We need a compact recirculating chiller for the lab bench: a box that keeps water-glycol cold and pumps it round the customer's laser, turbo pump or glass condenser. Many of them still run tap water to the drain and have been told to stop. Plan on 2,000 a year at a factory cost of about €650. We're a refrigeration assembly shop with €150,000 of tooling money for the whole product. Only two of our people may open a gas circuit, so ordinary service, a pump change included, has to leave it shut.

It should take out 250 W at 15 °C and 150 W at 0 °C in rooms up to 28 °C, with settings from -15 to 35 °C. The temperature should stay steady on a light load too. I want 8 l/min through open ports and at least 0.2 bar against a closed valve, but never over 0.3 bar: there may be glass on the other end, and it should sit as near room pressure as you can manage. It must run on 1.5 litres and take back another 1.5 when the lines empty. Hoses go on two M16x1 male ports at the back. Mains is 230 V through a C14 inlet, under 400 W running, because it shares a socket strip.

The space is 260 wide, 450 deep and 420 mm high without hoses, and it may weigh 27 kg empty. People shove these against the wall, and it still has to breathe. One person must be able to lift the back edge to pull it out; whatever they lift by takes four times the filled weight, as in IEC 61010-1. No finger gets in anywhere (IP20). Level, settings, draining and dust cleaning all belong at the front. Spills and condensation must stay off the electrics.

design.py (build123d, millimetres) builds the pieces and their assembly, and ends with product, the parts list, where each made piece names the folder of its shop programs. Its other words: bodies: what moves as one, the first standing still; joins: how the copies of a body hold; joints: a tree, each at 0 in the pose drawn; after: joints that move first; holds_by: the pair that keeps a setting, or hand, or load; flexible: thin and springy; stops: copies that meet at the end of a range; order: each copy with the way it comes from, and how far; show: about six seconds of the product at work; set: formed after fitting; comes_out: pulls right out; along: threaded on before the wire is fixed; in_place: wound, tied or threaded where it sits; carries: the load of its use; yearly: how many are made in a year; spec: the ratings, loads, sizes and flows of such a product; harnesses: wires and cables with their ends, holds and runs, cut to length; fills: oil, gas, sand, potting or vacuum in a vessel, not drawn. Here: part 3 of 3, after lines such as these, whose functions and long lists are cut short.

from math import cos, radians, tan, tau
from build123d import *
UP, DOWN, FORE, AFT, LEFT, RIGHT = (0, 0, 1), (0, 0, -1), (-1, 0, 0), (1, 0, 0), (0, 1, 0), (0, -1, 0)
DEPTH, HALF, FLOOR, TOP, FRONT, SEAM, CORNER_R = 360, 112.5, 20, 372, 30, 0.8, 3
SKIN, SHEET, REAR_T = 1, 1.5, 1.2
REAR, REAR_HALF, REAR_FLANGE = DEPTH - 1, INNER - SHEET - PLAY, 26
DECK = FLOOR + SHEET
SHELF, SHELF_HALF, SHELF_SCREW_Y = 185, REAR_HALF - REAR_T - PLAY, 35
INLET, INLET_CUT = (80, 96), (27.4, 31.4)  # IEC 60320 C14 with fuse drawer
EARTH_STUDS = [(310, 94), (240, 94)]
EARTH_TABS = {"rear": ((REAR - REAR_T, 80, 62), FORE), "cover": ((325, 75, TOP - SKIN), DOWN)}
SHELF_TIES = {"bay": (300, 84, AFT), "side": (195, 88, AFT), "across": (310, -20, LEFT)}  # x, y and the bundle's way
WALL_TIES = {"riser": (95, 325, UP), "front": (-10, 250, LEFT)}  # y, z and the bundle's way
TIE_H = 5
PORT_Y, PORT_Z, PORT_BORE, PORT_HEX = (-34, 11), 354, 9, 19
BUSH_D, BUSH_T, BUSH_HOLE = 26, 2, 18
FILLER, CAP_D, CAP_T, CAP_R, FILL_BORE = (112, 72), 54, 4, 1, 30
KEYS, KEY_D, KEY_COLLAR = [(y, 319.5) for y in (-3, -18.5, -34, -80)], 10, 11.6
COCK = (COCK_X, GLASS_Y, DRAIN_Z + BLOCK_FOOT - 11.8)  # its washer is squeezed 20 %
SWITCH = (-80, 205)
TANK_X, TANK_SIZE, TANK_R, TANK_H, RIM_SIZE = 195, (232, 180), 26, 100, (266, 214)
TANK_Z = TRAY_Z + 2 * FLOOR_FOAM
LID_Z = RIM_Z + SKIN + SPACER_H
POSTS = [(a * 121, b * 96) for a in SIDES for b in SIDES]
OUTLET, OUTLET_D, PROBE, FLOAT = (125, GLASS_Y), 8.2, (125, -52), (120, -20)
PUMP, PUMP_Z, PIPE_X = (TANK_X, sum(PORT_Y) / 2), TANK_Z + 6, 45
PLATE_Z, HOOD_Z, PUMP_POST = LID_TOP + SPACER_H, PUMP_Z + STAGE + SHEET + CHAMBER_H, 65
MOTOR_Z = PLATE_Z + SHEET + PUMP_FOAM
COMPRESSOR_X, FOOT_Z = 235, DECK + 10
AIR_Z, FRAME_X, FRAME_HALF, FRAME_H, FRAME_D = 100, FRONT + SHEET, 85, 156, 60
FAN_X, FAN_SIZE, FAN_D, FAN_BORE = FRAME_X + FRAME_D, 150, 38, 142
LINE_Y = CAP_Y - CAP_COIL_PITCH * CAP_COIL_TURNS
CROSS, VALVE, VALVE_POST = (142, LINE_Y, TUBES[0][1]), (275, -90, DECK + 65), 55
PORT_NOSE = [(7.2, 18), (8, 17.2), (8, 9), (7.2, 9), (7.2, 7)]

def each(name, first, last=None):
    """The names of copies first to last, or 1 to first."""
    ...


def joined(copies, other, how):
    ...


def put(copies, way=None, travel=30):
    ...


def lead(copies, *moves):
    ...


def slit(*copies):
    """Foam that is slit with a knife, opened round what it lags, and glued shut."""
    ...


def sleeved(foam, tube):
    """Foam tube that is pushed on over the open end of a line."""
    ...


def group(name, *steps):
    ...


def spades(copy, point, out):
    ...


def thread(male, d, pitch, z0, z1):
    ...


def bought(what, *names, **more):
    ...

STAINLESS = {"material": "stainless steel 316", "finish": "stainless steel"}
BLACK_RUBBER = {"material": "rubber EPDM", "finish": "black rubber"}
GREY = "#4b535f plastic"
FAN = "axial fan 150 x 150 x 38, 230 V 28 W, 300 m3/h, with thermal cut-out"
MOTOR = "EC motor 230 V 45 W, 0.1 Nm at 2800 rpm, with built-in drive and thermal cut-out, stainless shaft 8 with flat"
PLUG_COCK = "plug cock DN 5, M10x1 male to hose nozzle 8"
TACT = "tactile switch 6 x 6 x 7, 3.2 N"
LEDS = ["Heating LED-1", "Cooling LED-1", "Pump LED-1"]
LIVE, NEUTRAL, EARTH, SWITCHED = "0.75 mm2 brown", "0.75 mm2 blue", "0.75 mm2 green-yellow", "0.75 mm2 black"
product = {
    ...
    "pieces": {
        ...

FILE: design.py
        **bought("large washer 4.3 x 12 x 1", "Impeller washer", **STAINLESS),
        **bought("serrated lock washer DIN 6798 A 4.3", "Tooth washer", **STAINLESS),
        **bought("large washer 6.4 x 18 x 1.6", "Mount washer", material="steel", finish="zinc steel"),
        **bought("spacer sleeve 9 x 6.6 x 17", "Mount sleeve", material="steel", finish="zinc steel"),
        **bought("hexagon spacer M4 x 65, female both ends", "Pump post", **STAINLESS,
                 threads=[thread(False, 4, 0.7, 0, PUMP_POST)]),  # tapped 12 at each end
        **bought("hexagon spacer M4 x 55, male and female", "Valve post", **STAINLESS,
                 threads=[thread(False, 4, 0.7, 0, 10), thread(True, 4, 0.7, VALVE_POST, VALVE_POST + 6)]),
        **bought("ORING 7.5x1.5", "Block O-ring", **BLACK_RUBBER),
        **bought("ORING 33.5x2", "Neck O-ring", **BLACK_RUBBER),
        **bought("ORING 26.5x2", "Cap O-ring", **BLACK_RUBBER),
        **bought("V-ring 8 A", "Shaft seal", **BLACK_RUBBER),
        **bought("sealing washer 12 x 16 x 1", "Gland washer", **BLACK_RUBBER),
        **bought("sealing washer 10 x 14 x 1", "Cock washer", **BLACK_RUBBER),
        **bought("circlip DIN 471 37 x 1.75", "Neck circlip", material="stainless spring steel 301", finish="stainless steel", flexible=True),
        **bought("compressor mounting grommet for a 16 hole", "Mount grommet", **BLACK_RUBBER),
        **bought("open grommet for a 26 hole", "Cable grommet", **BLACK_RUBBER),
        **bought("screw-on rubber foot 32 x 20 with steel washer", "Foot", material="rubber", finish="#9fa59e rubber"),
        **bought("ribbed blanking plug for a 9.5 hole", "Blanking plug", material="LDPE", finish=GREY, flexible=True),
        **bought("stepless ear clamp 17", "Hose clamp", **STAINLESS),
        **bought(PLUG_COCK, "Drain cock", material="brass CW617N", finish="nickel", threads=[thread(True, 10, 1, 11, 18)]),
        **bought(PLUG_COCK, "Cock plug", material="acetal (POM)", finish="black plastic"),
        **bought("float switch M12 with reed contact 50 V 0.5 A and leads", "Float switch", material="PP", finish="white plastic",
                 threads=[thread(True, 12, 1.5, 0, 12)]),
        **bought("high-pressure switch 250 V 6 A, opens at 20 bar, with 1/4 copper tail", "Pressure switch", material="copper", finish="brass", grams=40),
        **bought("hot-gas solenoid valve 230 V 5 W, normally closed, orifice 1.2, with copper tails", "Bypass valve", material="copper",
                 finish="black paint", grams=160, threads=[thread(False, 4, 0.7, -10, -2.5)]),
        **bought("solder cross 1/4", "Discharge cross", material="copper", finish="copper"),
        **bought("suction accumulator 25 cm3, 3/8, with standpipe and oil bleed", "Accumulator", material="copper", finish="copper"),
        **bought("GLAND M12", "Probe gland", material="PA6", finish="grey plastic"),
        **bought("Pt100 probe 4 x 120 with lead", "Probe", **STAINLESS),
        **bought("hermetic compressor R134a 6.5 cm3, 230 V 220 W, with start relay and overload protector", "Compressor",
                 material="steel", finish="black paint", grams=7800),
        **bought("charging valve 1/4 SAE with copper tail and cap", "Charging valve", material="copper", finish="brass"),
        **bought("filter-drier 10 g, 1/4 to capillary", "Filter-drier", material="copper", finish="copper"),
        **bought(FAN, "Fan", material="aluminium", finish="black paint", grams=550),
        **bought(FAN, "Fan rotor", material="aluminium", finish="black paint", grams=250),
        **bought(MOTOR, "Pump motor", material="steel", finish="zinc steel", grams=900),
        **bought(MOTOR, "Motor shaft", **STAINLESS),
        **bought("IEC C14 snap-in mains inlet with fuse T6.3 A, 250 V", "Mains inlet", material="PA6", finish="black plastic"),
        **bought("SWITCH rocker", "Mains switch", finish="black plastic"),
        **bought(TACT, "Key switch", "Key stem", material="PA6", finish="black plastic"),
        **bought("7-segment LED display 14.2, green", "LED digit", material="PC", finish="#19c878 plastic"),
        **bought("LED 3 mm yellow on a 4 mm spacer", "Heating LED", material="PC", finish="#d8b020 plastic"),
        **bought("LED 3 mm blue on a 4 mm spacer", "Cooling LED", material="PC", finish="#30b0f0 plastic"),
        **bought("LED 3 mm green on a 4 mm spacer", "Pump LED", material="PC", finish="#20d030 plastic"),
    },
    "bodies": {
        "case": ["Base-1"],
        "pump rotor": ["Motor shaft-1", "Shaft seal-1", "Coupling-1", *each("Set screw", 2), "Pump shaft-1", *each("Impeller", 2),
                       "Impeller washer-1", "Impeller screw-1"],
        "fan rotor": ["Fan rotor-1"],
        "cap": ["Filler cap-1", "Cap O-ring-1"],
        "cock plug": ["Cock plug-1"],
        **{f"key {i}": [f"Key-{i}", f"Key stem-{i}"] for i in range(1, 5)},
    },
    "joints": [
        {"name": "pump", "type": "hinge", "on": "case", "moves": "pump rotor", "at": (*PUMP, MOTOR_Z + 15), "axis": UP},
        {"name": "fan", "type": "hinge", "on": "case", "moves": "fan rotor", "at": (FAN_X + 20, 0, AIR_Z), "axis": AFT},
        {"name": "cap", "type": "slide", "on": "case", "moves": "cap", "at": (*FILLER, TOP), "axis": UP, "range": [0, 40],
         "comes_out": True, "holds_by": ["Cap O-ring-1", "Filler neck-1"]},
        {"name": "drain", "type": "hinge", "on": "case", "moves": "cock plug", "at": COCK, "axis": AFT, "range": [0, 90],
         "holds_by": ["Cock plug-1", "Drain cock-1"]},
        *[{"name": f"key {i}", "type": "slide", "on": "case", "moves": f"key {i}", "at": (0, y, z), "axis": AFT, "range": [0, 0.3]}
          for i, (y, z) in enumerate(KEYS, 1)],
    ],
    "stops": [
        {"joint": "cap", "at": 0, "between": ["Filler cap-1", "Filler neck-1"]},
        *[{"joint": "drain", "at": end, "between": ["Cock plug-1", "Drain cock-1"]} for end in (0, 90)],
        *[{"joint": f"key {i}", "at": end, "between": [f"Key stem-{i}", f"Key switch-{i}"]} for i in range(1, 5) for end in (0, 0.3)],
    ],
    "joins": [
        # Self-clinching: the sheet flows into an undercut that is not drawn
        *joined(each("Base nut", 2) + each("Mount nut", 4) + each("Earth stud", 2), "Base-1", "press"),
        *joined(each("Bulkhead nut", 9) + each("Board standoff", 4) + each("Tie mount", 4, 5), "Bulkhead-1", "press"),
        *joined(each("Rear nut", 6), "Rear panel-1", "press"),
        *joined(each("Shelf nut", 2) + each("Tie mount", 3), "Shelf-1", "press"),
        *joined(each("Shroud nut", 10), "Shroud-1", "press"),
        *joined(each("Bracket stud", 2), "Handle bracket-1", "press"),
        *joined(each("Bracket stud", 3, 4), "Handle bracket-2", "press"),
        # The hairpins go in 0.2 loose and are expanded from inside
        *joined(each("Hairpin", 6), "Fin pack-1", "crimp"),
        *joined(each("Hairpin", 6), "Shroud-1", "crimp"),
        # Torch-brazed with silver alloy
        *[[f"Return bend-{i}", f"Hairpin-{i + k}", "solder"] for i in range(1, 6) for k in (0, 1)],
        *joined(["Discharge line-1", "Suction line-1", "Charging valve-1"], "Compressor-1", "solder"),
        *joined(["Liquid line-1", "Capillary-1"], "Filter-drier-1", "solder"),
        *joined(["Discharge line-1", "Condenser line-1", "Bypass line-1", "Pressure switch-1"], "Discharge cross-1", "solder"),
        *joined(["Bypass line-1", "Hot gas line-1"], "Bypass valve-1", "solder"),
        *joined(["Capillary-1", "Hot gas line-1", "Evaporator-1"], "Reducer-1", "solder"),
        *joined(["Vapour line-1", "Suction line-1"], "Accumulator-1", "solder"),
        ["Condenser line-1", "Hairpin-1", "solder"], ["Liquid line-1", "Hairpin-6", "solder"], ["Vapour line-1", "Evaporator-1", "solder"],
        # TIG-welded
        *joined(["Filler socket-1", "Evaporator-1", *each("Coil spacer", 2)], "Tank lid-1", "weld"),
        *joined(each("Pump pipe", 2), "Pump plate-1", "weld"),
        *joined(each("Pump pipe", 2), "Pump deck-1", "weld"),
        *joined(["Level pipe-1", "Overflow pipe-1"], "Tank-1", "weld"),
        # Stud-welded
        *joined(each("Pump stud", 4), "Tank lid-1", "weld"),
        ["Earth tab-1", "Rear panel-1", "weld"], ["Earth tab-2", "Cover-1", "weld"],
        # Screwed joints that turn or shake: the glue is threadlocker, which a tool undoes
        *[[f"{male}-{i}", f"{female}-{i + skip}", "glue"] for i in range(1, 5)
          for male, female, skip in (("Mount screw", "Mount nut", 0), ("Motor screw", "Pump post", 0), ("Casing screw", "Pump post", 0),
                                     ("Fan screw", "Shroud nut", 6))],
        *joined(each("Set screw", 2), "Coupling-1", "glue"), ["Impeller screw-1", "Pump shaft-1", "glue"],
        *joined(each("Handle screw", 2), "Handle bar-1", "glue"), *[[f"Port nut-{i}", f"Port-{i}", "glue"] for i in (1, 2)],
        ["Tray outlet-1", "Drip tray-1", "glue"],  # solvent cement
        # Contact adhesive and adhesive film
        *joined(["Floor foam-2", "Wall foam-1", "Rim foam-1"], "Tank-1", "glue"),
        *[[f"{foam} foam-1", f"{on}-1", "glue"] for foam, on in (
            ("Edge", "Rim foam"), ("Lid", "Tank lid"), ("Pump", "Pump plate"), ("Socket", "Lid foam"), ("Tail", "Lid foam"), ("Level", "Level pipe"),
            ("Vapour", "Vapour line"), ("Accumulator", "Accumulator"), ("Suction", "Suction line"))],
        *[[f"{foam} foam-{i}", f"{on}-{i}", "glue"] for foam, on in (("Pipe", "Pump pipe"), ("Hose", "Pipe foam")) for i in (1, 2)],
        ["Floor foam-1", "Floor foam-2", "glue"], ["Seam seal-1", "Bulkhead-1", "glue"], ["Membrane-1", "Overlay-1", "glue"],
        *joined(["Membrane-1", "Display window-1"], "Front panel-1", "glue"),
        # Small parts
        *joined(each("Blanking plug", 3), "Front panel-1", "press"),  # drawn over their ribs
        *joined(each("LED digit", 3) + each("Key switch", 4) + LEDS, "Controller board-1", "solder"),
        *joined(each("Grille insert", 4), "Front panel-1", "press"),
        *joined(each("Coil tie", 2), "Capillary-1", "tie"), ["Capillary tie-1", "Accumulator foam-1", "tie"],
        *joined(["Tray outlet-1", "Hose clamp-5"], "Drain hose-1", "clamp"), ["Drier clip-1", "Filter-drier-1", "clamp"],
        *joined(each("Cable grommet", 2), "Bulkhead-1", "snap"),
        *joined(each("Mount grommet", 4), "Compressor-1", "snap"),
        *[[f"Key-{i}", f"Key stem-{i}", "press"] for i in range(1, 5)],
        *[[other, f"Hose-{i}", "clamp"] for i in (1, 2) for other in (f"Pump pipe-{i}", f"Port-{i}", *each("Hose clamp", 2 * i - 1, 2 * i))],
        ["Shaft seal-1", "Motor shaft-1", "press"], ["Drain elbow-1", "Drain hose-1", "press"], ["Neck circlip-1", "Filler neck-1", "snap"],
        ["Probe-1", "Probe gland-1", "press"],  # the gland's nut squeezes its seal onto the probe
        ["Mains inlet-1", "Rear panel-1", "snap"], ["Glass plug-1", "Front panel-1", "snap"],
        ["Mains switch-1", "Front panel-1", "snap"],  # its spring clips are not drawn
    ],
    "order": [
        put("Base-1"), put("Base nut-1", LEFT), put("Base nut-2", RIGHT), put(each("Mount nut", 4) + each("Earth stud", 2), DOWN),
        put(each("Earth nut", 2), UP),
        group("compressor", put("Compressor-1"), put("Charging valve-1", AFT), put(each("Mount grommet", 4), DOWN),
              put(each("Mount sleeve", 4), DOWN)),
        put("@compressor", UP, 60), put(each("Mount washer", 4), UP, 160), put(each("Mount screw", 4), UP, 180),
        group("condenser", put("Shroud-1"), put(each("Shroud nut", 6), AFT, 70), put(each("Shroud nut", 7, 10), FORE, 70),
              put("Fin pack-1", FORE, 60), put(each("Hairpin", 6), LEFT, 210), put(each("Return bend", 5), RIGHT),
              put(["Condenser line-1", "Liquid line-1"], RIGHT, 60), put(["Filter-drier-1", "Discharge cross-1"], AFT),
              put("Discharge line-1", AFT), put("Pressure switch-1", LEFT), put("Bypass line-1", DOWN, 15), put("Bypass valve-1", AFT),
              put("Valve post-1", DOWN), put("Drier clip-1", AFT, 60)),
        put("@condenser", FORE, 310), put(["Base screw-5", "Clip screw-1"], DOWN), put("Clip nut-1", UP),
        group("bulkhead", put("Bulkhead-1"), put("Bulkhead nut-1", LEFT), put("Bulkhead nut-2", RIGHT), put(each("Bulkhead nut", 3, 6), UP),
              put(each("Bulkhead nut", 7, 9) + each("Tie mount", 4, 5), AFT), put(each("Board standoff", 4) + each("Cable grommet", 2), FORE),
              put("Power board-1", AFT), put(each("Board screw", 4), AFT), put("Seam seal-1", UP)),
        put("@bulkhead", FORE, 70), put(each("Base screw", 2), DOWN), put(each("Condenser screw", 4), FORE),
        put(["Fan-1", "Fan rotor-1"], UP, 350),
        lead(each("Fan screw", 2), (14, 0, 0), (0, -20, 0), (0, 0, 350)), lead(each("Fan screw", 3, 4), (14, 0, 0), (0, 20, 0), (0, 0, 350)),
        group("lid", put("Tank lid-1"), put("Filler socket-1", UP), put(each("Pump stud", 4), UP), put("Evaporator-1", DOWN, 130),
              put(each("Coil spacer", 2), AFT, 15), put("Reducer-1", UP), put("Capillary-1", UP, 25), put("Hot gas line-1", UP),
              put("Vapour line-1", UP), put("Accumulator-1", DOWN), put("Suction line-1", DOWN),
              put("Gland washer-1", UP), put("Probe gland-1", UP), put("Gland nut-1", DOWN), put("Probe-1", UP, 130),
              group("float", put("Float switch-1"), put("Gland washer-2", UP)), put("@float", DOWN, 110), put("Gland nut-2", UP)),

        group("tank", put("Tank-1"), put(["Level pipe-1", "Overflow pipe-1"], DOWN, 110), put("Tank gasket-1", UP), put(each("Gasket spacer", 10), UP),
              lead("@lid", (0, 0, 101), (280, 0, 0)), put(each("Lid screw", 6), UP), put(each("Lid nut", 6), DOWN, 110),
              *slit("Rim foam-1", "Edge foam-1"), *[lead(f"Tank post-{i}", (0, 0, -12), (0, y, 0)) for i, (_, y) in enumerate(POSTS, 1)],
              put(each("Post screw", 4), UP), {"put": ["Wall foam-1"], "in_place": "wound"},  # a strip wrapped round once
              put("Floor foam-2", DOWN, 30), put("Floor foam-1", DOWN, 15), put("Level foam-1", FORE, 60), *slit("Lid foam-1", "Tail foam-1"),
              put("Socket foam-1", UP),
              group("tray", put("Drip tray-1"), put("Tray outlet-1", UP)),
              group("shelf", put("Shelf-1"), put(each("Shelf nut", 2), AFT), put(each("Tie mount", 3), DOWN), put("@tray", UP, 70)),
              lead("@shelf", (0, 0, -8), (-340, 0, 0)), put(each("Post screw", 5, 8), DOWN)),
        lead("@tank", (20, 0, 0), (0, 0, 15), (340, 0, 0)), put(each("Shelf screw", 2), FORE),
        *slit("Vapour foam-1", "Suction foam-1", "Accumulator foam-1"),
        {"put": each("Coil tie", 2) + ["Capillary tie-1"], "in_place": "tied"},
        put("Drain hose-1", DOWN, 170), put("Hose clamp-5", DOWN, 180), put("Drain elbow-1", DOWN, 30),
        group("pump", put("Pump plate-1"), put(each("Pump pipe", 2), UP, 110), put("Pump deck-1", DOWN),
              group("rotor", put("Pump shaft-1"), put("Impeller-2", DOWN, 50), put("Pump hood-1", UP, 50), put("Neck ring-2", UP, 40),
                    put("Ring retainer-1", UP, 40), put("Coupling-1", UP), put("Set screw-1", FORE)),
              lead("@rotor", (0, 0, 18), (-90, 0, 0), (0, 0, -110)), lead("Shaft seal-1", (0, 0, -5), (0, 150, 0)),
              put(["Pump post-1", "Pump post-3"], RIGHT), put(["Pump post-2", "Pump post-4"], LEFT),
              *slit("Pump foam-1"), *[sleeved(f"Pipe foam-{i}", f"Pump pipe-{i}") for i in (1, 2)], put(each("Motor standoff", 4), UP),
              put(["Pump motor-1", "Motor shaft-1"], UP, 60), put(each("Motor screw", 4), UP, 60), put("Set screw-2", FORE),
              put("Pump casing-1", DOWN), put("Neck ring-1", DOWN), put("Impeller-1", DOWN), put("Impeller washer-1", DOWN),
              put("Impeller screw-1", DOWN), put("Pump floor-1", DOWN), put(each("Casing screw", 4), DOWN, 50)),
        put("Pump gasket-1", UP), put(each("Gasket spacer", 11, 14), UP), put("@pump", UP, 120), put(each("Pump nut", 4), UP, 60),
        # The clamps' ears, which are not drawn, are pinched once the ports are in the hoses, with the foam pushed back
        put(each("Hose", 2), AFT), put(["Hose clamp-1", "Hose clamp-3"], AFT, 60), put(["Hose clamp-2", "Hose clamp-4"], AFT),
        put(each("Hose foam", 2), AFT, 60),
        group("rear", put("Rear panel-1"), put("Earth tab-1", FORE),
              put("Rear nut-1", LEFT), put("Rear nut-2", RIGHT), put(each("Rear nut", 3, 6), UP),
              put(each("Port bush", 2) + ["Mains inlet-1"], AFT), put(each("Port bush", 3, 4), FORE), put(each("Port", 2), AFT, 40),
              put(each("Port nut", 2), FORE)),
        put("@rear", AFT, 40), put(each("Base screw", 3, 4), DOWN),
        group("right bracket", put("Handle bracket-1"), put(each("Bracket stud", 2), RIGHT)), put("@right bracket", RIGHT),
        group("left bracket", put("Handle bracket-2"), put(each("Bracket stud", 3, 4), LEFT)), put("@left bracket", LEFT),
        lead(each("Bracket nut", 2), (0, 12, 0), (0, 0, 50), (-14.5, 0, 0), (0, -60, 0)), put(each("Bracket nut", 3, 4), RIGHT, 12),
        put("Handle bar-1", AFT), put("Handle screw-1", RIGHT), put("Handle screw-2", LEFT),
        put(each("Foot", 4), DOWN), put(each("Foot screw", 4), DOWN),
        group("block", put("Gauge block-1"), put("Block O-ring-1", UP), put("Block O-ring-2", AFT), put("Cock washer-1", DOWN),
              put(["Drain cock-1", "Cock plug-1"], DOWN)),
        put("@block", FORE), put(each("Block screw", 2), FORE, 40),
        group("controller", put("Controller board-1"), *[put(digit, FORE) for digit in each("LED digit", 3)],
              *[put([f"Key switch-{i}", f"Key stem-{i}"], FORE) for i in range(1, 5)], put(each("Key", 4) + LEDS, FORE)),
        group("front", put("Front panel-1"), put(each("Grille insert", 4), FORE), put("@controller", AFT), put(each("Controller screw", 4), AFT),
              put(["Display window-1", "Mains switch-1"], FORE), put("Membrane-1", FORE), put("Overlay-1", FORE)),
        put("@front", FORE, 45), put(each("Front screw", 3), FORE, 45), put("Boss screw-1", AFT, 50), put(each("Blanking plug", 3), FORE),
        lead(each("Earth lock nut", 2), (0, 0, 40), (0, 40, 0)),
        put("Grille-1", FORE), put(each("Grille screw", 4), FORE), put("Sight glass-1", UP, 185), put("Glass plug-1", UP),
        group("cover", put("Cover-1"), put("Earth tab-2", DOWN), put("Neck gasket-1", UP), put("Filler neck-1", UP, 60),
              put("Neck circlip-1", DOWN, 60), put("Neck O-ring-1", DOWN)),
        put("@cover", UP, 360), put("Tooth washer-1", RIGHT), put("Tooth washer-2", LEFT),
        put(each("Cover screw", 3), RIGHT), put(each("Cover screw", 4, 6), LEFT),
        group("cap", put("Filler cap-1"), put("Cap O-ring-1", DOWN)), put("@cap", UP),
    ],
    "harnesses": [
        {"name": "Mains", "after": "@block",
         "ends": {
             "inlet": spades("Mains inlet-1", (REAR - 22, INLET[0], INLET[1] + 4), FORE),
             "earth": {"on": "Earth stud-1", "by": "ring M4", "at": (*EARTH_STUDS[0], DECK + 3.2), "out": FORE, "row": UP},
             "bond": {"on": "Earth stud-2", "by": "ring M4", "at": (*EARTH_STUDS[1], DECK + 3.2), "out": AFT, "row": UP},
             "compressor": spades("Compressor-1", (COMPRESSOR_X + 30, 79, FOOT_Z + 100), AFT),
             "fan": {**spades("Fan-1", (FAN_X + FAN_D, 71, AIR_Z + 38), AFT), "row": UP},  # pin 3 is the frame's earth lug
             "pump": spades("Pump motor-1", (PUMP[0] - 39, PUMP[1], MOTOR_Z + 26), FORE),
             "valve": spades("Bypass valve-1", (VALVE[0] + 14, VALVE[1], VALVE[2] + 30), AFT),
             "pressure": {**spades("Pressure switch-1", (CROSS[0], LINE_Y + 61, CROSS[2]), LEFT), "row": AFT},
             **{end: {"on": f"Earth tab-{i}", "by": "spade 6.3", "at": tuple(Vector(point) + Vector(way) * 7), "out": way}
                for i, (end, (point, way)) in enumerate(EARTH_TABS.items(), 1)},
             "switch": spades("Mains switch-1", (11, *SWITCH), AFT),
             **{ref: {"board": "Power board-1", "ref": ref} for ref in ("J1", "J2", "J3")}},
         "holds": {
             **{name: {"tie": f"Tie mount-{i}", "at": (x, y, SHELF - SHEET - TIE_H - 4), "along": way}
                for i, (name, (x, y, way)) in enumerate(SHELF_TIES.items(), 1)},
             **{name: {"tie": f"Tie mount-{i}", "at": (FRAME_X + TIE_H + 4.5, y, z), "along": way}
                for i, (name, (y, z, way)) in enumerate(WALL_TIES.items(), 4)},
             "post": {"tie": "Tank post-4", "at": (TANK_X + POSTS[3][0] + 6, POSTS[3][1] - 8.5, 252), "along": UP},
             "split": {"at": (80, 106, 260), "along": AFT},
             "drop": {"at": (300, 84, 150), "along": AFT},
             "fork": {"at": (78, 48, 338), "along": RIGHT}},
         "runs": [{"via": ["bay", 113, (337, 86, 185), "post", 268, (322, 100, 256), (295, 104, 265), "split"], "cover": "tape"},
                  ["split", 100, (44, 98, 280), "riser", 90, (55, 88, 350), "fork"], ["fork", 110, (95, 0, 338), "pump"],
                  ["fork", 70, (90, 20, 350), "J1"], ["fork", 85, (92, 10, 345), "J2"], ["fork", 100, (88, -10, 345), "J3"],
                  ["split", 145, (45, 85, 252), "front", 175, (55, -60, 270), (58, -95, 240), (45, *SWITCH), "switch"],
                  ["post", 540, (346, 98, 275), (346, 98, 330), (180, 98, 325), (160, 75, 325), (180, 55, 325), (310, 65, 330), "cover"],
                  ["bay", 70, (275, 88, 162), "drop"], ["drop", 125, (325, 70, 135), (305, 72, 95), (315, 78, 85), "inlet"],
                  ["drop", 90, (322, 82, 138), "compressor"], ["drop", 185, (330, 100, 130), (280, 100, 60), "earth"],
                  ["drop", 190, (328, 102, 135), (274, 100, 70), "bond"], ["drop", 145, (332, 100, 125), (315, 96, 70), "rear"],
                  ["drop", 125, (320, 60, 165), "across", 120, (320, -75, 150), (320, -88, 125), "valve"],
                  ["drop", 110, (268, 92, 166), "side", 80, (165, 86, 155), "fan"], ["side", 160, (144, 70, 172), "pressure"]],
         "wires": [["L", "inlet.1", "switch.1", LIVE, 2.8], ["L", "switch.2", "J1.1", LIVE, 2.8], ["N", "inlet.3", "J1.2", NEUTRAL, 2.8],
                   ["L_COOL", "J2.1", "pressure.1", SWITCHED, 2.2], ["L_COOL", "pressure.2", "compressor.1", SWITCHED, 2],
                   ["L_COOL", "pressure.1", "fan.1", SWITCHED, 0.2], ["L_BYPASS", "J2.5", "valve.1", SWITCHED, 0.05],
                   ["N", "J2.3", "compressor.2", NEUTRAL, 2.2], ["N", "compressor.2", "fan.2", NEUTRAL, 0.25], ["N", "fan.2", "valve.2", NEUTRAL, 0.05],
                   ["L_PUMP", "J3.1", "pump.1", SWITCHED, 0.4], ["N", "J3.4", "pump.2", NEUTRAL, 0.4],
                   ["PE", "inlet.2", "earth.1", EARTH], ["PE", "compressor.3", "fan.3", EARTH],
                   *[["PE", "bond.1", end, EARTH] for end in ("compressor.3", "pump.3", "valve.3", "rear.1", "cover.1")]]},
        {"name": "Control", "after": "@block",
         "ends": {"power": {"board": "Power board-1", "ref": "J4"}, "controller": {"board": "Controller board-1", "ref": "J1"}},
         "runs": [{"via": ["power", 170, (95, -58, 345), (105, -78, 345), (80, -88, 343), (40, -80, 341), "controller"], "cover": "grey sleeve"}],
         "wires": [[net, f"power.{pin}", f"controller.{pin}", f"AWG26 {colour}", 0.1] for pin, (net, colour) in
                   enumerate((("+5V", "red"), ("GND", "black"), ("COOL", "white"), ("PUMP", "yellow"), ("BYPASS", "orange")), 1)]},
        {"name": "Sensors", "after": "@block",
         "ends": {"probe": {"on": "Probe-1", "by": "lead", "at": (*PROBE, TANK_Z + 138), "out": UP, "row": LEFT, "pitch": 1.5},
                  "float": {"on": "Float switch-1", "by": "lead", "at": (*FLOAT, LID_Z + 11.2), "out": UP, "row": LEFT, "pitch": 1.5},
                  "controller": {"board": "Controller board-1", "ref": "J2"}},
         "holds": {"pair": {"at": (115, -92, 325), "along": FORE}},
         "runs": [{"via": ["probe", 100, (140, -62, 360), (148, -85, 335), "pair"], "cover": "twisted"},
                  {"via": ["float", 125, (132, -32, 335), (146, -68, 326), (136, -88, 325), "pair"], "cover": "twisted"},
                  ["pair", 100, (50, -82, 333), "controller"]],
         "wires": [["PT", "probe.1", "controller.1", "AWG26 red PTFE", 0.002], ["GND", "probe.2", "controller.2", "AWG26 white PTFE", 0.002],
                   ["LEVEL", "float.1", "controller.3", "AWG26 black", 0.001], ["GND", "float.2", "controller.4", "AWG26 black", 0.001]]},
    ],
    "show": [
        {"move": {"cap": 40}, "seconds": 0.8}, {"move": {"cap": 0}, "seconds": 0.8},
        {"move": {"key 4": 0.3}, "seconds": 0.3}, {"move": {"key 4": 0}, "seconds": 0.3}, {"light": True, "seconds": 0.8},
        {"move": {"pump": -2160, "fan": -2160}, "seconds": 3, "steady": True},
    ],
    "fills": [{"in": "Tank-1", "of": "water", "litres": 2}],
    "carries": [{"on": ["Handle bar-1"], "newtons": 130, "way": UP}],  # the rear of the filled unit leaves the bench at about 115 N
    "spec": {
        "size": [None, 232, 380],  # over the screw heads
        "volts": 230, "watts": 300, "ip": 20, "bar": 0.25, "rpm": 2800,
        "range_c": [-20, 40],
        "mates": [[f"Port-{i}", "M16x1", (REAR + BUSH_T + PORT_NOSE[0][1], y, PORT_Z), AFT] for i, y in enumerate(PORT_Y, 1)],
        "loads": [{"on": "Handle bar-1", "newtons": 1050, "way": UP}],  # four times the filled weight, IEC 61010-1
        "wetted": ["Tank-1", "Tank lid-1", "Tank gasket-1", "Evaporator-1", "Pump casing-1", "Pump hood-1", "Pump floor-1", "Pump deck-1",
                   "Pump plate-1", "Pump gasket-1", "Pump shaft-1", "Coupling-1", "Motor shaft-1", "Shaft seal-1", "Impeller screw-1",
                   "Impeller washer-1", "Probe-1", "Float switch-1", "Filler socket-1", "Filler neck-1", "Level pipe-1", "Overflow pipe-1",
                   "Gauge block-1", "Drain cock-1", "Cock plug-1", "Sight glass-1", "Ring retainer-1", *each("Casing screw", 4), *each("Pump post", 4),
                   *[c for name in ("Impeller", "Neck ring", "Set screw", "Coil spacer", "Pump pipe", "Hose", "Port", "Block O-ring")
                     for c in each(name, 2)]],
        "meets": ["water", "ethylene glycol"],
        "flows": [{"of": "water", "bar": 0.25, "in": (REAR + 12, PORT_Y[0], PORT_Z), "out": (REAR + 12, PORT_Y[1], PORT_Z)}],
    },
}
